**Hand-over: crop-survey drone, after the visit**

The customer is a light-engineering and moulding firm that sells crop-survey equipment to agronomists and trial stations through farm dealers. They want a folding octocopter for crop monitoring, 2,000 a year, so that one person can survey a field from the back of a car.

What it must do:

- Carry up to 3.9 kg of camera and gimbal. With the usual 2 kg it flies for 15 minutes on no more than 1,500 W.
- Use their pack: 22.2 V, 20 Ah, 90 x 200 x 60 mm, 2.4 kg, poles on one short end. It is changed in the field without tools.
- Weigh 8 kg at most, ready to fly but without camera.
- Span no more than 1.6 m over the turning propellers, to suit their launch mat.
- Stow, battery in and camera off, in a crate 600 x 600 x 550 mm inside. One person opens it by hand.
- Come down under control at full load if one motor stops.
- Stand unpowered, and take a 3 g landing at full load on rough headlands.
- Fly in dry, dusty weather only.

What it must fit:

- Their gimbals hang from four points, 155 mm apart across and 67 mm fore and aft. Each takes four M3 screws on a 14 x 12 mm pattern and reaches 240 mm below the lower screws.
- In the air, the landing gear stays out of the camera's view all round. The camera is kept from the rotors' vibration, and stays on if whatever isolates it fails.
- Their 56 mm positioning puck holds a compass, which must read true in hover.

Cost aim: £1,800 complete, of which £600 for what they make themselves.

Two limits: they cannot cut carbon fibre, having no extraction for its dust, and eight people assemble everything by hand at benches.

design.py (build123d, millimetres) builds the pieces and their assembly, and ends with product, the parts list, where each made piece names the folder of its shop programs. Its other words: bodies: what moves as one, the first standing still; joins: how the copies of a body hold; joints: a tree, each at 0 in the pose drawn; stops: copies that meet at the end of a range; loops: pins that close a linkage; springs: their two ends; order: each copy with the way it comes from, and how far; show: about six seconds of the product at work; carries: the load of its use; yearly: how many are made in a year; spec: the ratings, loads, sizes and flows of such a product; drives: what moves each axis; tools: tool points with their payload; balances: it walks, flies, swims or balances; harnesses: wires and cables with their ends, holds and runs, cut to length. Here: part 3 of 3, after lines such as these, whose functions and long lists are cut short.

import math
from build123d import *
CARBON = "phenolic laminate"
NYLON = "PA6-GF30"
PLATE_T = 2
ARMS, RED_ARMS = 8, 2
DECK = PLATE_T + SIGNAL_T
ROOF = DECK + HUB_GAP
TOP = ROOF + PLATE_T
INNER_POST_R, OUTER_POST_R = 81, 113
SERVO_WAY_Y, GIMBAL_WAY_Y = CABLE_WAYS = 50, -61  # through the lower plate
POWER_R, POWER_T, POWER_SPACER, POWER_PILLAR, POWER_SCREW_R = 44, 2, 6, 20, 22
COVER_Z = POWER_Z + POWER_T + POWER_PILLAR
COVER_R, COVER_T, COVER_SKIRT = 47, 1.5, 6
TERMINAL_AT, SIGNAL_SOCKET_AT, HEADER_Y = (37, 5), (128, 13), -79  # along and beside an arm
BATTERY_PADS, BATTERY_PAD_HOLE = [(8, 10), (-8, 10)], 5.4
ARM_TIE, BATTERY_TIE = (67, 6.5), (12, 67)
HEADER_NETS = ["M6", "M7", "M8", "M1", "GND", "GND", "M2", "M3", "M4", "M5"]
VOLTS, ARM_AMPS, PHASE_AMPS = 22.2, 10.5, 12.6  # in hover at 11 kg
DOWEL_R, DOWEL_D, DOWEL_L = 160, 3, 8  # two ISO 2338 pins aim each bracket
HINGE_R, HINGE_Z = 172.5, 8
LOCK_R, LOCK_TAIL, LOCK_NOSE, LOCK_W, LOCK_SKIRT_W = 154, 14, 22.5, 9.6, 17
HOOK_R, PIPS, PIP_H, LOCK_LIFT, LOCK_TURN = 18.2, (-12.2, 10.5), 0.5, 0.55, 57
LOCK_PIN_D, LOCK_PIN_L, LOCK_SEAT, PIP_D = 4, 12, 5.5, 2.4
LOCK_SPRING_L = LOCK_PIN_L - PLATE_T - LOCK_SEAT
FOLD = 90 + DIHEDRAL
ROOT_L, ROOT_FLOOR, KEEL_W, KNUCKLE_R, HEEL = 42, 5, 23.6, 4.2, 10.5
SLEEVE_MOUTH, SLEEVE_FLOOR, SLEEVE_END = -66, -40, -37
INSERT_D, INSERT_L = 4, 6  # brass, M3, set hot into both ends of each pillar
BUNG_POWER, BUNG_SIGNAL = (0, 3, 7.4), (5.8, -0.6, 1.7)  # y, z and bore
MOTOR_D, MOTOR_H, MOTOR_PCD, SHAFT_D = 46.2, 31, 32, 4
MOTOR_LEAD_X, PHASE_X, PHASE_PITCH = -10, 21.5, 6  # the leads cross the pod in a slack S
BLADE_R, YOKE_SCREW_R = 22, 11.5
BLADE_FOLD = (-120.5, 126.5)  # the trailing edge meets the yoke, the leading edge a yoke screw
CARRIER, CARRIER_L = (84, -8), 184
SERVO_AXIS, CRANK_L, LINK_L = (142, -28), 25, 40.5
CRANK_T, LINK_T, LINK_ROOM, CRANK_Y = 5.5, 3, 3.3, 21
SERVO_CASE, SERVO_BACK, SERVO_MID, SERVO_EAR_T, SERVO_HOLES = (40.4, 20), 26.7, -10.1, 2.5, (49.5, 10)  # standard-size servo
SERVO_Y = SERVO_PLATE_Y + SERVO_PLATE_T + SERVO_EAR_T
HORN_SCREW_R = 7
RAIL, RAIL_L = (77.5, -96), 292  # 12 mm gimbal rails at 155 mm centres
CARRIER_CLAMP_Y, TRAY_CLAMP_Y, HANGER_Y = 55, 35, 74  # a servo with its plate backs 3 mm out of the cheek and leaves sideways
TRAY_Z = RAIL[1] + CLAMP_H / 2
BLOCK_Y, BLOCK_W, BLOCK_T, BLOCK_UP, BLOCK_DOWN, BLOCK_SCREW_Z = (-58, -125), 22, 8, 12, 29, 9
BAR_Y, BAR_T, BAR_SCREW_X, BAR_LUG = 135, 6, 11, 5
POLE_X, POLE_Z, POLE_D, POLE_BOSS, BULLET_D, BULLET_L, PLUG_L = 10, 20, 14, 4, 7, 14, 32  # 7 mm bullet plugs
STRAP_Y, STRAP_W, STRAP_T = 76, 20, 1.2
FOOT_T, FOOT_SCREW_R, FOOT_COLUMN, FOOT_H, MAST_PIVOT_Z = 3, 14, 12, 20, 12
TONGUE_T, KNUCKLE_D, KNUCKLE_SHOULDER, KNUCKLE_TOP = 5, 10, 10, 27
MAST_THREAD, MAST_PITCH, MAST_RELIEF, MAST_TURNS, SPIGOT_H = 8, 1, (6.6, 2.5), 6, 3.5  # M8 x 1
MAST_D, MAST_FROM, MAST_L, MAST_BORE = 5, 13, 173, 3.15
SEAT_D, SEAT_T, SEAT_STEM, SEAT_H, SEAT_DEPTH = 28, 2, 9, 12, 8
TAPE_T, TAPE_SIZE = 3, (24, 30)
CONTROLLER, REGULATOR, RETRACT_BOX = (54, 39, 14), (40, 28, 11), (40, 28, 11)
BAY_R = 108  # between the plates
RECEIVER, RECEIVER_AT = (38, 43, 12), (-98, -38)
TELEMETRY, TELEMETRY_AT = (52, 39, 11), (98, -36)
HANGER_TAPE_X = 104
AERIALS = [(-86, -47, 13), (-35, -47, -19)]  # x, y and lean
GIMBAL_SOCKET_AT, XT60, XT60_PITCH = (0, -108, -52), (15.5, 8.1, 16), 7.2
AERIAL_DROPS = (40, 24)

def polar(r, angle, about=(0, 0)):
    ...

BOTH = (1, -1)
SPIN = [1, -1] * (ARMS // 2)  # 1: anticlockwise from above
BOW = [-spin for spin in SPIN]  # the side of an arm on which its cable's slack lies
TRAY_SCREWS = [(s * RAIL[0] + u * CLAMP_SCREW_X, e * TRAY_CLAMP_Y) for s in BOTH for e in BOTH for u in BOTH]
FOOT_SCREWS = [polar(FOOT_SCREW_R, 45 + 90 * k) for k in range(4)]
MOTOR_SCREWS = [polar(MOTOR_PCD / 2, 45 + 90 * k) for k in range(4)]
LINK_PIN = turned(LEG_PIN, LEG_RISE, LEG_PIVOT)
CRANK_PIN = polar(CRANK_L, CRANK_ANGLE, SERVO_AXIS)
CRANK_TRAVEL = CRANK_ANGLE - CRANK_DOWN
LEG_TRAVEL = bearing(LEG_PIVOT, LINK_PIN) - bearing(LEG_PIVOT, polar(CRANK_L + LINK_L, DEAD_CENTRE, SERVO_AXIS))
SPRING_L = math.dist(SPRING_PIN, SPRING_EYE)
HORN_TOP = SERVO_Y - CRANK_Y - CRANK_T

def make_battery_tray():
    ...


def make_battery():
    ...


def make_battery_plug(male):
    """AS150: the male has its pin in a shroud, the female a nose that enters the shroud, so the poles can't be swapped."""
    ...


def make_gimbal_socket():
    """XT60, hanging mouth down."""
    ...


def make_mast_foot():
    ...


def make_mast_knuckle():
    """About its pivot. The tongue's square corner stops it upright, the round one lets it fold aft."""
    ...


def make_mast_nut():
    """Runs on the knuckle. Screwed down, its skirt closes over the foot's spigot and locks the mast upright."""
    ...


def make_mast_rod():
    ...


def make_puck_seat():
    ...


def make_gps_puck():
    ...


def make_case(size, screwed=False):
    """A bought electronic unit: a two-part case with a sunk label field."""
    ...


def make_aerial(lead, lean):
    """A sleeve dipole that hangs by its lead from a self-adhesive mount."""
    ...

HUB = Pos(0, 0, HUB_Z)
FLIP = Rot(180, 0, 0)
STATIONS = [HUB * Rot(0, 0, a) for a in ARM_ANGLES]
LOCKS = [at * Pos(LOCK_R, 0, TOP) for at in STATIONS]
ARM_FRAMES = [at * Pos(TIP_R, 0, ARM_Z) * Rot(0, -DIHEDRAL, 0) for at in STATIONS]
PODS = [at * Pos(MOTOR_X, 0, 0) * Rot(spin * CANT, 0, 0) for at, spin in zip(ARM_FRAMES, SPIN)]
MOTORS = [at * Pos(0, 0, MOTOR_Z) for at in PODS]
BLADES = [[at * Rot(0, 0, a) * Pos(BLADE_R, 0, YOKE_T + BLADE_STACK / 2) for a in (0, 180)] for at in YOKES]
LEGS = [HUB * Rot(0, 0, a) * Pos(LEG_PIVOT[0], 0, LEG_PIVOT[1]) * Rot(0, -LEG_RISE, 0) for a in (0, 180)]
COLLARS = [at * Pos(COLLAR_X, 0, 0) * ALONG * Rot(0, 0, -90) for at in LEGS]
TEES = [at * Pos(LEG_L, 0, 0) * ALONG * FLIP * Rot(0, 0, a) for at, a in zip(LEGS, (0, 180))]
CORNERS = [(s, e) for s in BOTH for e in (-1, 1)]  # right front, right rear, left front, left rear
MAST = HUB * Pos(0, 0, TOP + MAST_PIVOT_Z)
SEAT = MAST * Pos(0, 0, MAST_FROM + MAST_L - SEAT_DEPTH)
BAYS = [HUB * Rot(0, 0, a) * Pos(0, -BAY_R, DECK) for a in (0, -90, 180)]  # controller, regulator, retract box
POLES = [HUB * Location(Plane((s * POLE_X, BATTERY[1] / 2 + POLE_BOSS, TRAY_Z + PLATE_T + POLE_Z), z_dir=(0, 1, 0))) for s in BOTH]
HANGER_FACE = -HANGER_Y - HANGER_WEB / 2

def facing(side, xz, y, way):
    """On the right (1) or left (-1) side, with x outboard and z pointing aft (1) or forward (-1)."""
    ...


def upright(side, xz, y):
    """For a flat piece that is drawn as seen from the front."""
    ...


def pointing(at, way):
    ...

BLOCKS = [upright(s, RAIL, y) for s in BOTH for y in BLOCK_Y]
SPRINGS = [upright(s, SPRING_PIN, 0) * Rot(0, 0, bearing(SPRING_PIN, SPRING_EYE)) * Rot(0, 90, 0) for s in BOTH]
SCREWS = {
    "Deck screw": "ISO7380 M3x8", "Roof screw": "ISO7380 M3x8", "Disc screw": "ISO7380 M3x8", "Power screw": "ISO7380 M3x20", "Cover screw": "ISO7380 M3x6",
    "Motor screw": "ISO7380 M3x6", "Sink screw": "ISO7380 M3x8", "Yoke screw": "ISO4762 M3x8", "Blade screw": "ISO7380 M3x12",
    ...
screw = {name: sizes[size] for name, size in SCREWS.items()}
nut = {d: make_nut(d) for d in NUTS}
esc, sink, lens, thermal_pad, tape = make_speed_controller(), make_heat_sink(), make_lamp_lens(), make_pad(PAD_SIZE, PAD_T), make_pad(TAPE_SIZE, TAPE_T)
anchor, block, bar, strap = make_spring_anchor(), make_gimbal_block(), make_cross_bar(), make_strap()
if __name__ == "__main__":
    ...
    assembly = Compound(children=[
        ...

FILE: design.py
        *[at * pointing((BLOCK_W / 2, BLOCK_SCREW_Z, 0), (1, 0, 0)) * screw["Block screw"] for at in BLOCKS],  # Block screw
        *[upright(1, (0, RAIL[1]), e * BAR_Y) * bar for e in (-1, 1)],  # Cross bar
        *[HUB * Pos(s * (RAIL[0] + BAR_SCREW_X), e * BAR_Y, RAIL[1] - BAR_LUG) * FLIP * screw["Bar screw"] for s, e in CORNERS],  # Bar screw
        HUB * Pos(0, 0, TRAY_Z) * make_battery_tray(),  # Battery tray-1
        *[HUB * Pos(x, y, TRAY_Z + PLATE_T) * screw["Tray screw"] for x, y in TRAY_SCREWS],  # Tray screw
        HUB * Pos(0, 0, TRAY_Z + PLATE_T) * make_battery(),  # Battery-1
        *[HUB * Pos(0, e * STRAP_Y, TRAY_Z + PLATE_T) * strap for e in BOTH],  # Strap
        POLES[0] * make_battery_plug(True),  # Plus plug-1
        POLES[1] * make_battery_plug(False),  # Minus plug-1
        HUB * Pos(*GIMBAL_SOCKET_AT) * make_gimbal_socket(),  # Gimbal socket-1
        HUB * Pos(0, 0, TOP) * make_mast_foot(),  # Mast foot-1
        *[HUB * Pos(x, y, TOP + FOOT_T) * screw["Mast foot screw"] for x, y in FOOT_SCREWS],  # Mast foot screw
        *[HUB * Pos(x, y, ROOF) * FLIP * nut[2.5] for x, y in FOOT_SCREWS],  # Mast foot nut
        MAST * pointing((FOOT_COLUMN / 2, 0, 0), (1, 0, 0)) * screw["Mast screw"],  # Mast screw-1
        MAST * make_mast_knuckle(),  # Mast knuckle-1
        HUB * Pos(0, 0, TOP + FOOT_H - SPIGOT_H) * make_mast_nut(),  # Mast nut-1
        MAST * Pos(0, 0, MAST_FROM) * make_mast_rod(),  # Mast rod-1
        SEAT * make_puck_seat(),  # Puck seat-1
        SEAT * Pos(0, 0, SEAT_H) * make_gps_puck(),  # GPS puck-1
        *[at * Rot(0, 0, 90) * tape for at in BAYS],  # Foam tape
        *[facing(s, (HANGER_TAPE_X, TELEMETRY_AT[1]), HANGER_FACE, -1) * tape for s in BOTH],  # Foam tape
        BAYS[0] * Pos(0, 0, TAPE_T) * make_case(CONTROLLER),  # Flight controller-1
        BAYS[1] * Pos(0, 0, TAPE_T) * make_case(REGULATOR),  # Regulator-1
        BAYS[2] * Pos(0, 0, TAPE_T) * make_case(RETRACT_BOX),  # Retract box-1
        facing(1, TELEMETRY_AT, HANGER_FACE - TAPE_T, -1) * make_case(TELEMETRY, True),  # Telemetry unit-1
        facing(1, RECEIVER_AT, HANGER_FACE - TAPE_T, -1) * make_case(RECEIVER),  # Receiver-1
        HUB * Pos(*AERIALS[0][:2], TRAY_Z) * make_aerial(AERIAL_DROPS[0], AERIALS[0][2]),  # Long aerial-1
        HUB * Pos(*AERIALS[1][:2], TRAY_Z) * make_aerial(AERIAL_DROPS[1], AERIALS[1][2]),  # Short aerial-1
    ])


# ---------------------------------------------------------------- the product
def spot(frame, x=0, y=0, z=0):
    return [round(v, 3) for v in (frame * Pos(x, y, z)).position]


def way(frame, x, y, z):
    return [round(v, 6) for v in ((frame * Pos(x, y, z)).position - frame.position).normalized()]


def copies(piece, count, k=0):
    """The k-th set of so many copies."""
    return [f"{piece}-{k * count + i + 1}" for i in range(count)]


def coloured(piece, k):
    return f"Front {piece.lower()}-{k + 1}" if k < RED_ARMS else f"{piece}-{k + 1 - RED_ARMS}"


def handed(piece, count, k):
    return copies(f"{piece} {'CCW' if SPIN[k] > 0 else 'CW'}", count, k // 2)


def put(what, source, travel):
    return {"put": [what] if isinstance(what, str) else what, "from": source, "travel": travel}


def thread(d, pitch, start, end, male=False):
    return {"male": male, "d": d, "pitch": pitch, "from": list(start), "to": list(end)}


def shoulder_screw(name, grams, d, pitch, length, finish="blackened steel"):
    return {"bought": name, "material": "alloy steel 12.9", "finish": finish, "grams": grams, "threads": [thread(d, pitch, (0, 0, 0), (0, 0, -length), True)]}


UP, DOWN, FORE, AFT, RIGHT, LEFT = [0, 0, 1], [0, 0, -1], [0, -1, 0], [0, 1, 0], [1, 0, 0], [-1, 0, 0]
WEAVE, BLACK, RED, ANODISED = "#1c1c1e plastic", "black plastic", "#d8262a plastic", "black anodised"
ALLOY, CASTING = "aluminium 6061-T6", "aluminium A380"
MADE = [
    (CARBON, WEAVE, ["Lower plate", "Top plate", "Centre disc", "Motor plate", "Cheek", "Foot plate", "Damper plate", "Battery tray",
                     "Arm tube CCW", "Arm tube CW", "Leg tube", "Carrier tube", "Cross tube", "Rail"]),
    (NYLON, BLACK, ["Arm root", "Motor pod"]),
    (NYLON, "#38383a plastic", ["Propeller blade CCW", "Propeller blade CW"]),
    (NYLON, RED, ["Lock lever"]),
    ("PC-ABS V0", BLACK, ["Power cover", "Belly cover"]),
    ("PC", "clear", ["Lamp lens"]),
    ("silicone", "black rubber", ["Motor damper", "Ball damper", "Thermal pad", "Grommet", "Cable bung"]),
    ("rubber EPDM", "black rubber", ["Skid buffer", "End cap"]),
    ("foam", "black rubber", ["Foam tape"]),
    ("FR4", BLACK, ["Signal board", "Power board", "Speed controller"]),
    (CASTING, "black paint", ["Hinge bracket", "Heat sink", "Hanger"]),
    (ALLOY, ANODISED, ["Post", "Blade yoke", "Blade cap", "Leg base", "Servo plate", "Crank", "Link", "Leg socket", "Spring anchor", "Spring collar", "Skid tee", "Skid",
                       "Tube clamp", "Gimbal block", "Cross bar", "Mast foot", "Mast knuckle", "Mast nut", "Puck seat"]),
    ("brass C360", "nickel", ["Link bush", "Cheek bush"]),
    ("aluminium 7075-T6", ANODISED, ["Bearing cheek", "Mast rod"]),  # the shop's laminate is too weak for these
    ("stainless steel 304", "stainless steel", ["Lock spring"]),
]
MOTOR = "brushless outrunner motor 4114, 400 KV, 22.2 V 700 W, 0.4 N m continuous, 160 g at most"
SERVO = "hobby servo standard 65 g, digital, metal case and disc horn, 7.4 V, 3.2 N m"
RIVET = {"bought": "blind rivet 3.2 x 8, low dome, soft aluminium for laminates", "material": "aluminium", "finish": "aluminium", "grams": 0.4, "set": True}

pieces = {name: {"folder": name.lower().replace(" ", "_"), "material": material, "finish": finish} for material, finish, names in MADE for name in names}
pieces |= {name: {"bought": size} for name, size in SCREWS.items()}
pieces |= {
    "Front arm root": pieces["Arm root"] | {"finish": RED},
    "Front motor pod": pieces["Motor pod"] | {"finish": RED},
    "Front blade cap": pieces["Blade cap"] | {"finish": "red anodised"},
    "Blade screw": pieces["Blade screw"] | {"finish": "zinc steel"},
    "Hinge screw": shoulder_screw("low-head shoulder screw 5 x 30, M4, 12.9, zinc flake", 5.8, 4, 0.7, 5, "zinc steel"),
    "Leg bolt": shoulder_screw("shoulder screw 5 x 35, M4, 12.9", 8, 4, 0.7, 8),
    "Link bolt": shoulder_screw("shoulder screw 6 x 10, M5, ISO 7379, 12.9", 6, 5, 0.8, 9.5),
    "Crank screw": shoulder_screw("low-head shoulder screw 6 x 4, M5, 12.9", 2.8, 5, 0.8, 5),
    "Bracket dowel": {"bought": f"ISO2338 {DOWEL_D}x{DOWEL_L}"},
    "Pod insert": {"bought": f"INSERT M3x{INSERT_L}"},
    "Blade wave washer": {"bought": "wave spring washer 6.4 x 12 x 0.15, for 6 mm shaft, 1.5 free, 25 N/mm", "material": "stainless spring steel", "finish": "stainless steel", "grams": 0.1},
    "Leg washer": {"bought": "ISO7089 M5"},
    "Drop pin": {"bought": "nylon anti-drop snap pin for ball dampers, split tip, 20 mm grip", "material": "PA6", "finish": BLACK, "grams": 0.4, "flexible": True},
    "Drop washer": {"bought": "nylon retaining washer 3.1 x 11 x 1", "material": "PA6", "finish": BLACK, "grams": 0.1},
    "Leg nut": {"bought": "ISO10511 M4"},
    "Mast foot nut": {"bought": "ISO4032 M2.5"},
    "Controller screw": {"bought": "TAPPING 2.2x6.5"},
    "Lock screw": {"bought": "precision shoulder screw 4 x 12, M3, hardened", "material": "stainless steel 420", "finish": "blackened steel", "grams": 2,
                   "threads": [thread(3, 0.5, (0, 0, 0), (0, 0, -4), True)]},
    "Damper screw": {"bought": "shoulder screw 4 x 6, M3, 12.9", "material": "alloy steel 12.9", "finish": "blackened steel", "grams": 1.7,
                     "threads": [thread(3, 0.5, (0, 0, -1.5), (0, 0, -7), True)]},
    "Blade washer": {"bought": "ptfe washer M6, 6.4 x 12 x 0.5", "material": "PTFE", "finish": "white plastic", "grams": 0.09},
    "Root rivet": RIVET,
    "Pod rivet": RIVET,
    "Power spacer": {"bought": "aluminium round spacer M3 x 6, plain, outside 6", "material": "aluminium", "finish": "aluminium", "grams": 0.3},
    "Servo spacer": {"bought": "aluminium round spacer M3 x 15, plain, outside 6", "material": "aluminium", "finish": ANODISED, "grams": 0.8},
    "Power pillar": {"bought": "aluminium round spacer M3 x 20, threaded, outside 6", "material": "aluminium", "finish": "aluminium", "grams": 1.2,
                     "threads": [thread(3, 0.5, (0, 0, 0), (0, 0, POWER_PILLAR))]},
    "Motor base": {"bought": MOTOR, "material": "aluminium 7075", "finish": ANODISED, "grams": 18, "threads": [thread(3, 0.5, (x, y, 0), (x, y, 5)) for x, y in MOTOR_SCREWS]},
    "Motor stator": {"bought": MOTOR, "material": "silicon steel", "finish": "steel", "grams": 65},
    "Motor winding": {"bought": MOTOR, "material": "copper", "finish": "copper", "grams": 10},
    "Motor bearing": {"bought": MOTOR, "material": "bearing steel", "finish": "steel", "grams": 1},
    "Motor bell": {"bought": MOTOR, "material": "aluminium and steel", "finish": ANODISED, "grams": 53,
                   "threads": [thread(3, 0.5, (s * YOKE_SCREW_R, 0, MOTOR_H), (s * YOKE_SCREW_R, 0, MOTOR_H - 5)) for s in BOTH]},
    "Motor clip": {"bought": MOTOR, "material": "spring steel", "finish": "blackened steel", "grams": 0.1},
    "Servo case": {"bought": SERVO, "material": "aluminium", "finish": "aluminium", "grams": 62},
    "Servo output": {"bought": SERVO, "material": "aluminium", "finish": ANODISED, "grams": 4,
                     "threads": [thread(2.5, 0.45, (s * HORN_SCREW_R, 0, HORN_TOP), (s * HORN_SCREW_R, 0, HORN_TOP - 2.5)) for s in BOTH]},
    "Leg spring": {"bought": "extension spring 0.8 x 7, coil 58.5 free and 70 to 100 fitted, 0.21 N/mm, with a long tail", "material": "stainless spring steel", "finish": "stainless steel", "grams": 5, "flexible": True},
    "Battery": {"bought": "lithium polymer battery 6S 22.2 V 20 Ah 15C, with AS150 poles, plus female and minus male", "material": "lithium polymer", "finish": "#3fae1e plastic", "grams": 2400},
    "Plus plug": {"bought": "AS150 anti-spark bullet plug, 7 mm, male", "material": "PA6 and brass", "finish": RED, "grams": 11},
    "Minus plug": {"bought": "AS150 bullet plug, 7 mm, female", "material": "PA6 and brass", "finish": BLACK, "grams": 11},
    "Strap": {"bought": "hook-and-loop battery strap 20 x 400", "material": "fabric", "finish": "black fabric", "grams": 7, "flexible": True},
    "Gimbal socket": {"bought": "XT60 cable plug, female", "material": "PA6", "finish": "#e0a020 plastic", "grams": 3.5},
    "GPS puck": {"bought": "GPS and compass module 5 V 0.5 W", "material": "ABS", "finish": "white plastic", "grams": 33},
    "Flight controller": {"bought": "flight controller with gyroscopes, accelerometers and barometer, 5 V 3 W", "material": "aluminium", "finish": ANODISED, "grams": 70},
    "Regulator": {"bought": "power module 22.2 V to 5 V 3 A, fused, with an input for a current sensor", "material": "aluminium", "finish": ANODISED, "grams": 28},
    "Retract box": {"bought": "landing gear controller 22.2 V to 7.4 V 6 A, fused", "material": "ABS", "finish": BLACK, "grams": 22},
    "Telemetry unit": {"bought": "telemetry unit 2.4 GHz, 5 V 1 W", "material": "aluminium", "finish": "#d9dadc paint", "grams": 56},
    "Receiver": {"bought": "radio receiver 2.4 GHz, 5 V 0.5 W", "material": "ABS", "finish": BLACK, "grams": 20},
    "Long aerial": {"bought": "sleeve dipole aerial 2.4 GHz, 120 mm coax with U.FL plug, adhesive mount", "material": "PVC", "finish": BLACK, "grams": 4},
    "Short aerial": {"bought": "sleeve dipole aerial 2.4 GHz, 180 mm coax with U.FL plug, adhesive mount", "material": "PVC", "finish": BLACK, "grams": 4},
}

bodies = {"hub": ["Lower plate-1"]}
joins, joints, stops, drives, loops, springs = [], [], [], [], [], []
LEGS_DOWN = {"right crank": CRANK_TRAVEL, "left crank": CRANK_TRAVEL}


def blades_stowed(n):
    return {f"rotor {n}": 90, f"blade {n}a": 90, f"blade {n}b": -90}

def arm_steps(k):
    """One arm, built aside. The pod is wired first; tube and root then slide over its leads."""
    n, arm, at = k + 1, ARM_FRAMES[k], PODS[k]
    above, below, washers = way(at, 0, 0, 1), way(at, 0, 0, -1), copies("Blade washer", 4, k)
    inserts = copies("Pod insert", 8, k)
    motor = [f"Motor {part}-{n}" for part in ("base", "stator", "bell", "clip")] + copies("Motor winding", 2, k) + copies("Motor bearing", 2, k)
    return [
        {"group": f"motor {n}", "steps": [{"put": [f"Motor plate-{n}"]}, put(copies("Motor damper", 4, k), above, 10), put(motor, above, 10), put(copies("Motor screw", 4, k), below, 10)]},
        {"group": f"sink {n}", "steps": [{"put": [f"Heat sink-{n}"]}, put([f"Lamp lens-{n}", f"Thermal pad-{n}"], above, 15)]},
        {"group": f"pod {n}", "steps": [
            {"put": [coloured("Motor pod", k)]}, put(inserts[:4], above, 10), put(inserts[4:], below, 10), put(f"Cable bung-{n}", way(arm, -1, 0, 0), 35),
            put(f"Speed controller-{n}", below, 25), put(copies("Controller screw", 2, k), below, 15)]},
        {"group": f"arm {n}", "steps": [
            {"put": handed("Arm tube", 1, k)},
            put(coloured("Arm root", k), way(arm, -1, 0, 0), 45),
            put(f"@pod {n}", way(arm, 1, 0, 0), 35),
            *[put(rivet, way(arm, 0, s, 0), 12) for rivet, s in zip(copies("Root rivet", 2, k), BOTH)],
            *[put(rivet, way(at, 0, s, 0), 12) for rivet, s in zip(copies("Pod rivet", 2, k), BOTH)],
            put(f"@motor {n}", above, 20), put(copies("Damper screw", 4, k), above, 45),
            put(f"@sink {n}", below, 20), put(copies("Sink screw", 4, k), below, 15),
            put(f"Blade yoke-{n}", above, 10), put(copies("Yoke screw", 2, k), above, 15),
            put(washers[:2], above, 10), put(handed("Propeller blade", 2, k), above, 15), put(washers[2:], above, 10), put(copies("Blade wave washer", 2, k), above, 10),
            put(coloured("Blade cap", k), above, 10), put(copies("Blade screw", 2, k), above, 15)]},
        put(f"@arm {n}", way(STATIONS[k], 1, 0, 0), 25),
        put(f"Hinge screw-{n}", way(STATIONS[k], 0, -1, 0), 38),
    ]


for k, n in enumerate(range(1, ARMS + 1)):
    arm_root, motor_pod, (tube,), pair = coloured("Arm root", k), coloured("Motor pod", k), handed("Arm tube", 1, k), handed("Propeller blade", 2, k)
    bodies[f"lock {n}"] = [f"Lock lever-{n}"]
    bodies[f"arm {n}"] = [arm_root, tube, motor_pod] + [c for piece, count in (
        ("Root rivet", 2), ("Pod rivet", 2), ("Pod insert", 8), ("Cable bung", 1), ("Motor plate", 1), ("Motor damper", 4), ("Damper screw", 4), ("Speed controller", 1), ("Controller screw", 2), ("Thermal pad", 1),
        ("Heat sink", 1), ("Lamp lens", 1), ("Sink screw", 4), ("Motor base", 1), ("Motor stator", 1), ("Motor winding", 2), ("Motor bearing", 2), ("Motor screw", 4)) for c in copies(piece, count, k)]
    bodies[f"rotor {n}"] = [f"Motor bell-{n}", f"Motor clip-{n}", f"Blade yoke-{n}", coloured("Blade cap", k), *copies("Yoke screw", 2, k), *copies("Blade screw", 2, k), *copies("Blade washer", 4, k), *copies("Blade wave washer", 2, k)]
    joins += [[arm_root, tube, "glue"], [motor_pod, tube, "glue"], [f"Lamp lens-{n}", f"Heat sink-{n}", "glue"], [f"Thermal pad-{n}", f"Heat sink-{n}", "glue"],
              [f"Cable bung-{n}", motor_pod, "press"]]
    joins += [[copy, motor_pod, "press"] for copy in copies("Pod insert", 8, k)] + [[copy, f"Hinge bracket-{n}", "press"] for copy in copies("Bracket dowel", 2, k)]
    joints += [
        {"name": f"lock {n}", "type": "turn-slide", "on": "hub", "moves": f"lock {n}", "at": spot(LOCKS[k]), "axis": UP, "range": {"slide": [0, LOCK_LIFT], "turn": [-LOCK_TURN, LOCK_TURN]},
         "after": {f"lock {n}.slide": LOCK_LIFT}, "holds_by": [f"Lock lever-{n}", "Top plate-1"]},
        {"name": f"fold {n}", "type": "hinge", "on": "hub", "moves": f"arm {n}", "at": spot(STATIONS[k], HINGE_R, 0, HINGE_Z), "axis": way(STATIONS[k], 0, 1, 0), "range": [0, FOLD],
         "after": {f"lock {n}.slide": LOCK_LIFT, f"lock {n}.turn": LOCK_TURN, **LEGS_DOWN, **blades_stowed(n)}, "holds_by": [f"Lock lever-{n}", arm_root], "lifted": True},
        {"name": f"rotor {n}", "type": "hinge", "on": f"arm {n}", "moves": f"rotor {n}", "at": spot(MOTORS[k]), "axis": way(MOTORS[k], 0, 0, SPIN[k])},
    ]
    stops += [{"joint": f"fold {n}", "at": 0, "between": [arm_root, f"Hinge bracket-{n}"]}, {"joint": f"fold {n}", "at": FOLD, "between": [arm_root, "Lower plate-1"]}]
    stops += [{"joint": f"lock {n}.turn", "at": -s * LOCK_TURN, "between": [f"Lock lever-{n}", head]} for s, head in zip(BOTH, copies("Roof screw", 2, k))]
    springs += [{"copy": f"Lock spring-{n}", "from": [f"lock {n}", spot(LOCKS[k], z=LOCK_SEAT)], "to": ["hub", spot(LOCKS[k], z=LOCK_SEAT + LOCK_SPRING_L)]}]
    drives += [{"joint": f"rotor {n}", "by": [f"Motor base-{n}", f"Motor bell-{n}"], "rated": 0.4, "peak": 0.5, "speed": 53300}]
    for letter, at, copy, washer, head in zip("ab", BLADES[k], pair, copies("Blade washer", 4, k), copies("Yoke screw", 2, k)):
        name = f"blade {n}{letter}"
        bodies[name] = [copy]
        joints += [{"name": name, "type": "hinge", "on": f"rotor {n}", "moves": name, "at": spot(at), "axis": way(at, 0, 0, SPIN[k]), "range": list(BLADE_FOLD), "holds_by": [washer, copy]}]
        stops += [{"joint": name, "at": angle, "between": [copy, met]} for angle, met in zip(BLADE_FOLD, (f"Blade yoke-{n}", head))]


def retract_steps(k):
    """One side of the undercarriage, onto the cross tube."""
    n = k + 1
    return [
        put(f"Leg base-{n}", [BOTH[k], 0, 0], 20), put(f"Carrier tube-{n}", AFT, 115),
        put(f"Cheek-{n}", FORE, 85), put(copies("Cheek screw", 2, k), FORE, 15), put(f"Spring anchor-{n}", AFT, 35), put(f"Bearing cheek-{n}", AFT, 85), put(f"Cheek bush-{n}", AFT, 10),
        *[put(copy, source, 15) for copy, source in zip(copies("Anchor screw", 2, k), (FORE, AFT))],
        put(f"Leg socket-{n}", DOWN, 40), put(f"Leg washer-{n}", FORE, 10), put(f"Leg bolt-{n}", FORE, 45), put(f"Leg nut-{n}", AFT, 10),
        put(f"Link bush-{n}", AFT, 20), put(f"Link-{n}", AFT, 10), put(f"Link bolt-{n}", AFT, 40),
        put(copies("Servo spacer", 2, k), AFT, 20),
        put(f"@servo {n}", AFT, 85), put(copies("Servo plate screw", 2, k), AFT, 35), put(f"Crank screw-{n}", FORE, 12),
        put(f"@leg {n}", way(LEGS[k], 1, 0, 0), 50), put(f"Socket screw-{n}", way(LEGS[k], 0, 1, 0), 30),
        {"put": [f"Leg spring-{n}"], "in_place": "opened"},
    ]


def leg_groups(k):
    n, at = k + 1, TEES[k]
    return [
        {"group": f"servo {n}", "steps": [{"put": [f"Servo plate-{n}"]}, put([f"Servo case-{n}", f"Servo output-{n}"], AFT, 25), put(copies("Servo screw", 4, k), AFT, 40),
                                          put(f"Crank-{n}", FORE, 10), put(copies("Horn screw", 2, k), FORE, 10)]},
        {"group": f"leg {n}", "steps": [
            {"put": [f"Leg tube-{n}"]}, put(f"Spring collar-{n}", way(LEGS[k], -1, 0, 0), 180), put(f"Collar screw-{n}", way(COLLARS[k], 0, 1, 0), 15),
            put(f"Skid tee-{n}", way(LEGS[k], 1, 0, 0), 30), put(f"Skid-{n}", AFT, 250), put([f"Tee screw-{n}", f"Skid screw-{n}"], way(at, 0, 1, 0), 30),
            *[put(copy, source, 35) for copy, source in zip(copies("Skid buffer", 2, k), (FORE, AFT))]]},
    ]


def from_both_ends(piece, k, travel):
    """The k-th set of four, pushed onto their tubes from the front and from the rear."""
    return [put(copies(piece, 4, k)[::2], FORE, travel), put(copies(piece, 4, k)[1::2], AFT, travel)]


for k, (side, s) in enumerate(zip(("right", "left"), BOTH)):
    n, axis = k + 1, [0, s, 0]
    bodies[f"{side} leg"] = [f"{piece}-{n}" for piece in ("Leg socket", "Leg tube", "Link bush", "Link bolt", "Socket screw", "Spring collar", "Collar screw", "Skid tee", "Tee screw", "Skid screw", "Skid")] + copies("Skid buffer", 2, k)
    bodies[f"{side} crank"] = [f"{piece}-{n}" for piece in ("Servo output", "Crank", "Crank screw")] + copies("Horn screw", 2, k)
    bodies[f"{side} link"] = [f"Link-{n}"]
    joints += [
        {"name": f"{side} crank", "type": "hinge", "on": "hub", "moves": f"{side} crank", "at": spot(upright(s, SERVO_AXIS, SERVO_Y - 8)), "axis": axis, "range": [0, CRANK_TRAVEL], "lifted": True},
        {"name": f"{side} link", "type": "hinge", "on": f"{side} crank", "moves": f"{side} link", "at": spot(upright(s, CRANK_PIN, CRANK_Y - LINK_ROOM / 2)), "axis": axis},
        {"name": f"{side} leg", "type": "hinge", "on": "hub", "moves": f"{side} leg", "at": spot(LEGS[k]), "axis": axis, "range": [0, LEG_TRAVEL], "lifted": True},
    ]
    stops += [{"joint": f"{side} crank", "at": CRANK_TRAVEL, "between": [f"Crank screw-{n}", f"Bearing cheek-{n}"]}]
    loops += [{"between": [f"{side} link", f"{side} leg"], "at": spot(upright(s, LINK_PIN, CRANK_Y - LINK_ROOM / 2)), "axis": axis}]
    drives += [{"joint": f"{side} crank", "by": [f"Servo case-{n}", f"Servo output-{n}"], "rated": 1.1, "peak": 3.2, "speed": 90}]
    springs += [{"copy": f"Leg spring-{n}", "from": ["hub", spot(SPRINGS[k])], "to": [f"{side} leg", spot(SPRINGS[k], z=SPRING_L)]}]
    joins += [[f"Leg base-{n}", "Cross tube-1", "glue"], [f"Leg base-{n}", f"Carrier tube-{n}", "glue"], [f"Bearing cheek-{n}", f"Cheek bush-{n}", "glue"], [f"Skid tee-{n}", f"Skid-{n}", "clamp"]]
    joins += [[f"{piece}-{n}", f"Leg tube-{n}", "clamp"] for piece in ("Leg socket", "Spring collar", "Skid tee")]
    joins += [[copy, f"Carrier tube-{n}", "clamp"] for copy in copies("Tube clamp", 2, k) + copies("Hanger", 2, k)]
    joins += [[copy, f"Rail-{n}", "clamp"] for copy in copies("Tube clamp", 2, k + 2) + copies("Tube clamp", 2, k + 4) + copies("Gimbal block", 2, k) + copies("Cross bar", 2)]
    joins += [[copy, f"{tube}-{n}", "press"] for piece, first, tube in (("Skid buffer", k, "Skid"), ("End cap", k, "Carrier tube"), ("End cap", k + 2, "Rail")) for copy in copies(piece, 2, first)]  # rubber, stretched on

bodies["mast"] = ["Mast knuckle-1", "Mast rod-1", "Puck seat-1", "GPS puck-1"]
bodies["mast nut"] = ["Mast nut-1"]
MAST_FREED = {"mast nut": 360 * MAST_TURNS}
joints += [
    {"name": "mast", "type": "hinge", "on": "hub", "moves": "mast", "at": spot(MAST), "axis": [-1, 0, 0], "range": [0, 90], "after": MAST_FREED, "holds_by": ["Mast nut-1", "Mast foot-1"]},
    {"name": "mast nut", "type": "screw", "on": "mast", "moves": "mast nut", "at": spot(MAST, z=KNUCKLE_SHOULDER), "axis": UP, "pitch": MAST_PITCH, "range": [0, 360 * MAST_TURNS]},
]
stops += [{"joint": "mast nut", "at": 0, "between": ["Mast nut-1", "Mast foot-1"]}]
stops += [{"joint": "mast", "at": angle, "between": ["Mast knuckle-1", "Mast foot-1"]} for angle in (0, 90)]
joins += [[a, b, "glue"] for a, b in zip(bodies["mast"], bodies["mast"][1:])]
AVIONICS = ["Flight controller-1", "Regulator-1", "Retract box-1", "Telemetry unit-1", "Receiver-1"]
for pad, unit, ground in zip(copies("Foam tape", 5), AVIONICS, ["Signal board-1"] * 3 + ["Hanger-1", "Hanger-3"]):
    joins += [[pad, unit, "glue"], [pad, ground, "glue"]]  # self-adhesive, like the thermal pads and the aerials' mounts
joins += [[aerial, "Battery tray-1", "glue"] for aerial in ("Long aerial-1", "Short aerial-1")]
joins += [[band, "Battery-1", "tie"] for band in copies("Strap", 2)]  # closed by hook and loop
BATTERY_PLUGS = ["Plus plug-1", "Minus plug-1"]
joins += [[copy, "Battery-1", "press"] for copy in BATTERY_PLUGS]  # sprung contacts, pulled by hand
joins += [[pin, washer, "snap"] for pin, washer in zip(copies("Drop pin", 4), copies("Drop washer", 4))]
INNER_TRAY_SCREWS = [copy for copy, (x, _) in zip(copies("Tray screw", 8), TRAY_SCREWS) if abs(x) < RAIL[0]]

order = [
    {"put": ["Lower plate-1"]}, put(copies("Grommet", len(CABLE_WAYS)), UP, 10), put("Signal board-1", UP, 10),
    *[{"group": f"bracket {k + 1}", "steps": [{"put": [f"Hinge bracket-{k + 1}"]}, put(copies("Bracket dowel", 2, k), DOWN, 10)]} for k in range(ARMS)],
    *[put(f"@bracket {k + 1}", UP, 10) for k in range(ARMS)], put(copies("Post", 12), UP, 10), put(copies("Deck screw", 28), DOWN, 12),
    put(copies("Power spacer", 4), UP, 45), put("Power board-1", UP, 45), put(copies("Power pillar", 4), UP, 35),
    put("Belly cover-1", DOWN, 15), put(copies("Power screw", 4), DOWN, 25),
    *leg_groups(0), *leg_groups(1),
    {"group": "cradle", "steps": [
        {"put": ["Battery tray-1"]}, put(["Long aerial-1", "Short aerial-1"], DOWN, 30),
        put(copies("Tube clamp", 4, 1), DOWN, 10), put(INNER_TRAY_SCREWS, UP, 20), put(copies("Rail", 2), AFT, 200),
        put([copy for copy in copies("Tray screw", 8) if copy not in INNER_TRAY_SCREWS], UP, 20),
        put(copies("Gimbal block", 4)[::2], FORE, 100), *from_both_ends("Tube clamp", 2, 55), put(copies("Gimbal block", 4)[1::2], FORE, 30),
        *[put(copies("Block screw", 2, k), [s, 0, 0], 22) for k, s in enumerate(BOTH)],
        put("Cross bar-1", FORE, 20), put("Cross bar-2", AFT, 20), put(copies("Bar screw", 4), DOWN, 15), *from_both_ends("End cap", 1, 12)]},
    {"group": "undercarriage", "steps": [
        {"put": ["Cross tube-1"]}, *retract_steps(0), *retract_steps(1), *from_both_ends("Tube clamp", 0, 50), *from_both_ends("Hanger", 0, 35),
        put(copies("Hanger screw", 4), DOWN, 15), *from_both_ends("End cap", 0, 12), put(copies("Foot plate", 4), DOWN, 10), put(copies("Foot plate screw", 8), DOWN, 12),
        put(copies("Ball damper", 12), UP, 10), put(copies("Damper plate", 4), UP, 10), put(copies("Drop pin", 4), DOWN, 30), put(copies("Drop washer", 4), UP, 10),
        put("@cradle", DOWN, 40), put(copies("Cradle screw", 8), UP, 20)]},
    put("@undercarriage", DOWN, 40), put(copies("Base screw", 4) + copies("Carrier screw", 8), UP, 45),
    put(copies("Foam tape", 3), UP, 45), put(AVIONICS[:3], UP, 45), put(["Foam tape-4", "Foam tape-5"], FORE, 30), put(AVIONICS[3:], FORE, 30),
    put("Gimbal socket-1", FORE, 60),
    *[step for k in range(ARMS) for step in arm_steps(k)],
    put("Power cover-1", UP, 25), put(copies("Cover screw", 4), UP, 20),
    put("Top plate-1", UP, 10), put(copies("Roof screw", 20), UP, 12),
    put(copies("Lock lever", ARMS), UP, 10), put(copies("Lock spring", ARMS), UP, 12), put(copies("Lock screw", ARMS), UP, 25),
    {"group": "mast", "steps": [
        {"put": ["Centre disc-1"]}, put("Mast foot-1", UP, 10), put(copies("Mast foot screw", 4), UP, 25), put(copies("Mast foot nut", 4), DOWN, 8),
        put("Mast knuckle-1", UP, 15), put("Mast screw-1", [1, 0, 0], 15), put("Mast nut-1", UP, 25), put("Mast rod-1", UP, 22), put("Puck seat-1", UP, 12), put("GPS puck-1", UP, 10)]},
    put("@mast", UP, 25), put(copies("Disc screw", ARMS), UP, 12),
    put("Battery-1", AFT, 260), {"put": copies("Strap", 2), "in_place": "wound"}, put(BATTERY_PLUGS, AFT, 20),
]

# ---------------------------------------------------------------- wiring
# The pack has no cut-out, which would drop the aircraft: the flight controller counts its volts and amps, and lands it when it runs low.
#   All of the pack's current > power board shunts R1-R4, 0.25 milliohm > U1, 17 mV/A > J14 > regulator > flight controller
#   Power board F1-F8, 25 A each > J1-J8 (32 A) > arm power leads, AWG14 silicone (29 A) > speed controllers > motor leads
#   The speed controllers are sensorless bridges with their own 12 V and 5 V; a shunt limits each to 22.5 A, and a thermistor lowers that when it is hot
#   All speed controllers commutate alike: on the clockwise arms (2, 4, 6, 8) motor leads A and B change pads
#   Power board F9, 3 A > J9 > regulator, 5 V 3 A > flight controller > GPS puck, receiver and telemetry unit
#   Power board F10, 5 A > J10 > retract box, 7.4 V 6 A > both servos
#   Power board F11, 7 A > J11 > a lead whose socket hangs in front of the battery, for a camera gimbal
# Throttle: flight controller > signal board J9 > its tracks > J1-J8 > arm signal leads > speed controllers
UNIT_Z = DECK + TAPE_T
CONTROLLER_TOP, BOX_TOP, BOX_MID, BOX_FACE = UNIT_Z + CONTROLLER[2], UNIT_Z + REGULATOR[2], UNIT_Z + REGULATOR[2] / 2, BAY_R - REGULATOR[1] / 2
LOOM_Z = ROOF - 7  # signal looms cross above the arms' leads


def hub(x, y, z):
    return spot(HUB, x, y, z)


def plug(unit, kind, at, out, row=RIGHT):
    return {"on": unit, "by": kind, "at": at, "out": out, "row": row}


def port(pins, x, y):
    """A socket in the flight controller's lid."""
    return plug("Flight controller-1", f"JST GH {pins}", hub(x, y - BAY_R, CONTROLLER_TOP), UP)


def lead(name, after, a, b, via, wires, holds=None, cover=None, pins=None):
    """A harness from end a to end b, pin for pin unless b's pins are given. wires: (net, size and colour, amps)."""
    return {"name": name, "after": after, "ends": {"a": a, "b": b}, "holds": holds or {}, "runs": [{"via": ["a", *via, "b"]} | ({"cover": cover} if cover else {})],
            "wires": [[net, f"a.{pin}", f"b.{pins[pin - 1] if pins else pin}", size, amps] for pin, (net, size, amps) in enumerate(wires, 1)]}


def supply(net, size, amps):
    return [(net, f"{size} silicone red", amps), ("GND", f"{size} silicone black", amps)]


def signals(nets, colours, amps=0.2, size="AWG28"):
    return [(net, f"{size} silicone {colour}", amps) for net, colour in zip(nets, colours)]


def arm_harnesses(k):
    n, at, station, side = k + 1, PODS[k], STATIONS[k], BOW[k]
    controller, on_hub = f"Speed controller-{n}", {"after": f"Hinge screw-{n}"}
    neck = {"by": f"Cable bung-{n}", "along": way(at, -1, 0, 0)}
    tie = {"tie": "Lower plate-1", "at": spot(station, ARM_TIE[0], side * ARM_TIE[1], DECK + 3), "along": way(station, -1, 0, 0)}
    wave = [spot(ARM_FRAMES[k], x, 0, 7 * (-1) ** j) for j, x in enumerate(range(270, 2 * ROOT_L, -45))]  # slack for folding, laid in the tube
    phases, pads = (["A", "B", "C"], [1, 2, 3]) if SPIN[k] > 0 else (["A>B", "B>A", "C"], [2, 1, 3])
    return [
        lead(f"Arm power {n}", controller, {"board": controller, "ref": "J1", "out": way(at, -1, 0, 0.7)}, {"board": "Power board-1", "ref": f"J{n}"} | on_hub,
             [22, "neck", 452, *wave, spot(ARM_FRAMES[k], ROOT_L, side * 3, -4), spot(station, LOCK_R, side * 2, 16), spot(station, 136, 0, 17), spot(station, 106, side * 20, 14), spot(station, INNER_POST_R + 6, side * 10, 9), "tie", 23],
             supply(f"VBAT>ARM{n}", "AWG14", ARM_AMPS), {"neck": neck | {"at": spot(at, SLEEVE_FLOOR, *BUNG_POWER[:2])}, "tie": tie | on_hub}, "braid"),
        lead(f"Arm signal {n}", controller, {"board": controller, "ref": "J2", "out": way(at, -1, 0, 0.3)}, {"board": "Signal board-1", "ref": f"J{n}", "keyed": "it reaches only its own socket"} | on_hub,
             [17, "neck", 416, spot(ARM_FRAMES[k], ROOT_L, -side * 4, -4), spot(station, LOCK_R, -side * 5, 22), spot(station, 132, -side * 10, 29)],
             signals([f"PWM>M{n}", "GND"], ["orange", "brown"], 0.01), {"neck": neck | {"at": spot(at, SLEEVE_FLOOR, *BUNG_SIGNAL[:2])}}, "twisted"),
        lead(f"Motor leads {n}", f"@motor {n}", plug(f"Motor base-{n}", "lead", spot(MOTORS[k], MOTOR_LEAD_X), way(at, 0, 0, -1), way(at, 0, 1, 0)) | {"pitch": PHASE_PITCH},
             {"board": controller, "ref": "J3", "out": way(at, -0.5, 0, 1)}, [40, spot(at, 2, 0, 5), spot(at, 14, 0, 7)], [(phase, "AWG16 silicone black", PHASE_AMPS) for phase in phases], pins=pads),
    ]


def servo_lead(k):
    s = BOTH[k]
    inboard, y = SERVO_AXIS[0] + SERVO_MID - SERVO_CASE[0] / 2, (CARRIER_CLAMP_Y + HANGER_Y) / 2
    return lead(f"Servo lead {k + 1}", "Retract box-1", plug(f"Servo case-{k + 1}", "lead", hub(s * inboard, y - 1, SERVO_AXIS[1]), [-s, 0, 0], UP),
                plug("Retract box-1", "Dupont 3", hub(s * 12, BOX_FACE, BOX_MID), FORE) | {"keyed": "labelled left and right"},
                [80, hub(s * CARRIER[0], y, -22), "tape", 80, hub(s * 6, SERVO_WAY_Y + 2, 2)],
                [("GND", "AWG22 silicone brown", 2), ("+7V4", "AWG22 silicone red", 2), (f"SERVO{k + 1}", "AWG22 silicone orange", 0.01)],
                {"tape": {"by": "tape", "on": "Lower plate-1", "at": hub(s * 42, y, -2), "along": [-s, 0, 0]}})


def on_post(s):
    """On the outer post at the front right (1) or front left (-1)."""
    x, y = polar(OUTER_POST_R + 5, -90 + s * 45)
    return {"by": "tape", "on": "Post-4" if s > 0 else "Post-3", "at": hub(x, y, LOOM_Z - 4), "along": [-s, -1, 0]}


def battery_lead(k, pole, net, colour):
    s, copy = BOTH[k], BATTERY_PLUGS[k]
    return lead(f"Battery {pole} lead", "Power screw-1", {"board": "Power board-1", "ref": f"J{12 + k}", "out": DOWN}, plug(copy, "solder", spot(POLES[k], z=PLUG_L), AFT) | {"after": copy},
                [76, hub(BATTERY_PADS[k][0], 30, -17), "tie", 170, hub(s * POLE_X, 130, -8), hub(s * POLE_X, 168, -38)], [(net, f"AWG6 silicone {colour}", ARMS * ARM_AMPS)],
                {"tie": {"tie": "Lower plate-1", "at": hub(s * BATTERY_TIE[0], BATTERY_TIE[1], -4.2), "along": AFT}})


def aerial_lead(name, k, unit, socket, via, holds=None):
    side = -BOTH[k]
    ends = {"a": plug(unit, "U.FL", socket, DOWN, AFT) | {"exit": LEFT},
            "b": plug(f"{name}-1", "lead", hub(AERIALS[k][0] + 2 * side, AERIALS[k][1], TRAY_Z - 2.5), [side, 0, 0], AFT)}
    return {"name": f"{name} lead", "after": unit, "ends": ends, "holds": holds or {}, "runs": [["a", *via, "b"]], "cables": [{"kind": "coax", "d": 1.1, "from": "a", "to": "b"}]}


AVIONICS_Y = HANGER_FACE - TAPE_T - 6
MAST_TIE = {"tie": "Mast rod-1", "along": DOWN}
harnesses = [harness for k in range(ARMS) for harness in arm_harnesses(k)] + [
    battery_lead(0, "plus", "PACK", "red"), battery_lead(1, "minus", "GND", "black"),
    lead("Current sense", "Regulator-1", {"board": "Power board-1", "ref": "J14"}, plug("Regulator-1", "JST GH 2", hub(-BAY_R + 8, 8, BOX_TOP), UP) | {"keyed": "labelled"},
         [115, hub(-30, -2, 21), hub(-55, 0, 21), hub(-88, 6, LOOM_Z)], signals(["AMPS", "GND"], ["white", "black"], 0.01), cover="twisted"),
    lead("Regulator feed", "Regulator-1", {"board": "Power board-1", "ref": "J9"}, plug("Regulator-1", "lead", hub(-BOX_FACE, 0, BOX_MID), RIGHT, AFT), [41], supply("REGULATOR", "AWG20", 1)[::-1]),
    lead("Retract feed", "Retract box-1", {"board": "Power board-1", "ref": "J10"}, plug("Retract box-1", "lead", hub(0, BOX_FACE, BOX_MID), FORE), [41], supply("RETRACTS", "AWG20", 2)[::-1]),
    lead("Gimbal feed", "Gimbal socket-1", {"board": "Power board-1", "ref": "J11"}, plug("Gimbal socket-1", "XT60", hub(*GIMBAL_SOCKET_AT), UP) | {"drawn": "Gimbal socket-1"},
         [45, hub(0, GIMBAL_WAY_Y - 3, 2), "tape", 59], supply("GIMBAL", "AWG18", 2)[::-1], {"tape": {"by": "tape", "on": "Lower plate-1", "at": hub(0, -90, -2.4), "along": FORE}}, "sleeve"),
    servo_lead(0), servo_lead(1),
    lead("Throttle loom", "Flight controller-1", port(10, 0, 10), {"board": "Signal board-1", "ref": "J9"}, [45, hub(0, HEADER_Y - 8, LOOM_Z)],
         signals(HEADER_NETS, ["orange"] * 4 + ["brown"] * 2 + ["orange"] * 4, 0.01)),
    lead("Controller feed", f"Hinge screw-{ARMS}", port(6, -20, 10), plug("Regulator-1", "JST GH 6", hub(-BAY_R + 8, -14, BOX_TOP), UP),
         [70, hub(-45, -88, LOOM_Z), "post", 80, hub(-95, -35, LOOM_Z)], signals(["+5V", "+5V", "AMPS", "VOLTS", "GND", "GND"], ["red", "red", "white", "yellow", "black", "black"], 0.6),
         {"post": {"by": "tape", "on": "Post-3", "at": hub(*polar(OUTER_POST_R - 4.5, -135), LOOM_Z - 2), "along": [-1, 1, 0]}}),
    lead("Retract command", "Cover screw-1", port(2, -14, 0), plug("Retract box-1", "JST GH 2", hub(-10, BAY_R - 8, BOX_TOP), UP),
         [120, hub(-12, -70, LOOM_Z + 2), "tape", 110, hub(-8, 80, LOOM_Z)], signals(["GEAR", "GND"], ["orange", "brown"], 0.01),
         {"tape": {"by": "tape", "on": "Power cover-1", "at": hub(-6, 0, COVER_Z + COVER_T + 1), "along": AFT}}, "twisted"),
    lead("Telemetry loom", f"Hinge screw-{ARMS}", plug("Telemetry unit-1", "JST GH 8", hub(TELEMETRY_AT[0] + TELEMETRY[0] / 2, AVIONICS_Y, TELEMETRY_AT[1]), RIGHT, UP), port(8, 16, -10),
         [115, hub(140, -85, -22), hub(122, -88, 5), hub(104, -76, 22), "post", 85, hub(42, -108, LOOM_Z)],
         signals(["+5V", "TX", "RX", "CTS", "RTS", "CAN_H", "CAN_L", "GND"], ["red", *["orange"] * 6, "brown"], size="AWG26"), {"post": on_post(1)}, "orange braid"),
    lead("Receiver lead", f"Hinge screw-{ARMS}", plug("Receiver-1", "JST GH 3", hub(RECEIVER_AT[0] - 13, AVIONICS_Y, RECEIVER_AT[1] + RECEIVER[1] / 2), UP), port(3, -18, -10),
         [65, hub(-106, -76, 15), "post", 85, hub(-42, -108, LOOM_Z)], signals(["+5V", "SBUS", "GND"], ["red", "white", "black"]), {"post": on_post(-1)}, "twisted"),
    lead("GPS lead", "@mast", plug("GPS puck-1", "lead", spot(SEAT, SEAT_D / 2 + 3, 0, SEAT_H), DOWN, AFT), port(4, 16, 15),
         [56, "high", 91, spot(MAST, 9, 0, 85), "low", 190, hub(28, -4, TOP + 22), hub(18, -26, TOP + 7), hub(-26, -30, TOP + 18), hub(-24, -54, TOP + 6), "tape", 60, hub(16, -84, TOP + 8)],
         signals(["+5V", "CAN_H", "CAN_L", "GND"], ["red", "white", "yellow", "black"], 0.1),
         {"high": MAST_TIE | {"at": spot(MAST, MAST_D / 2 + 1.6, 0, 135)}, "low": MAST_TIE | {"at": spot(MAST, MAST_D / 2 + 1.6, 0, 45)},
          "tape": {"by": "tape", "on": "Centre disc-1", "at": hub(2, -64, TOP + 1.6), "along": [1, -0.6, 0]}}, "sleeve"),
    aerial_lead("Long aerial", 0, "Receiver-1", hub(-108, AVIONICS_Y, RECEIVER_AT[1] - RECEIVER[1] / 2), [80, hub(-122, -76, -72), hub(-108, -52, -91)]),
    aerial_lead("Short aerial", 1, "Telemetry unit-1", hub(78, AVIONICS_Y, TELEMETRY_AT[1] - TELEMETRY[1] / 2), [80, hub(62, -72, -86), "tape", 76],
                {"tape": {"by": "tape", "on": "Battery tray-1", "at": hub(36, -56, TRAY_Z - 0.7), "along": LEFT}}),
]


def on_all_arms(moves):
    return {joint: value for n in range(1, ARMS + 1) for joint, value in moves(n).items()}


product = {
    "name": "Folding octocopter for crop monitoring",
    "yearly": 2000,
    "pieces": pieces, "bodies": bodies, "joins": joins, "joints": joints, "stops": stops, "loops": loops, "springs": springs, "drives": drives,
    "order": order, "harnesses": harnesses,
    "tools": [{"on": "Rail-1", "at": spot(HUB, 0, sum(BLOCK_Y) / 2, RAIL[1] - BLOCK_DOWN), "payload_kg": 3.9}],  # 11.9 kg at take-off, less the mass under "spec"
    "carries": [{"on": copies("Gimbal block", 4), "newtons": 38}],
    "balances": True,
    "show": [
        {"move": on_all_arms(lambda n: {f"rotor {n}": 1080}), "seconds": 1.5, "steady": True},
        {"move": on_all_arms(lambda n: {f"rotor {n}": 2610}) | LEGS_DOWN, "seconds": 2.2, "steady": True},
        {"move": on_all_arms(lambda n: {f"blade {n}a": 90, f"blade {n}b": -90, f"lock {n}.slide": LOCK_LIFT}), "seconds": 0.7},
        {"move": on_all_arms(lambda n: {f"lock {n}.turn": LOCK_TURN}) | MAST_FREED, "seconds": 0.6},
        {"move": on_all_arms(lambda n: {f"fold {n}": FOLD}) | {"mast": 90}, "seconds": 1.5},
    ],
    "spec": {"grams": 8000, "volts": VOLTS, "watts": 1500, "run_hours": 0.25},
}
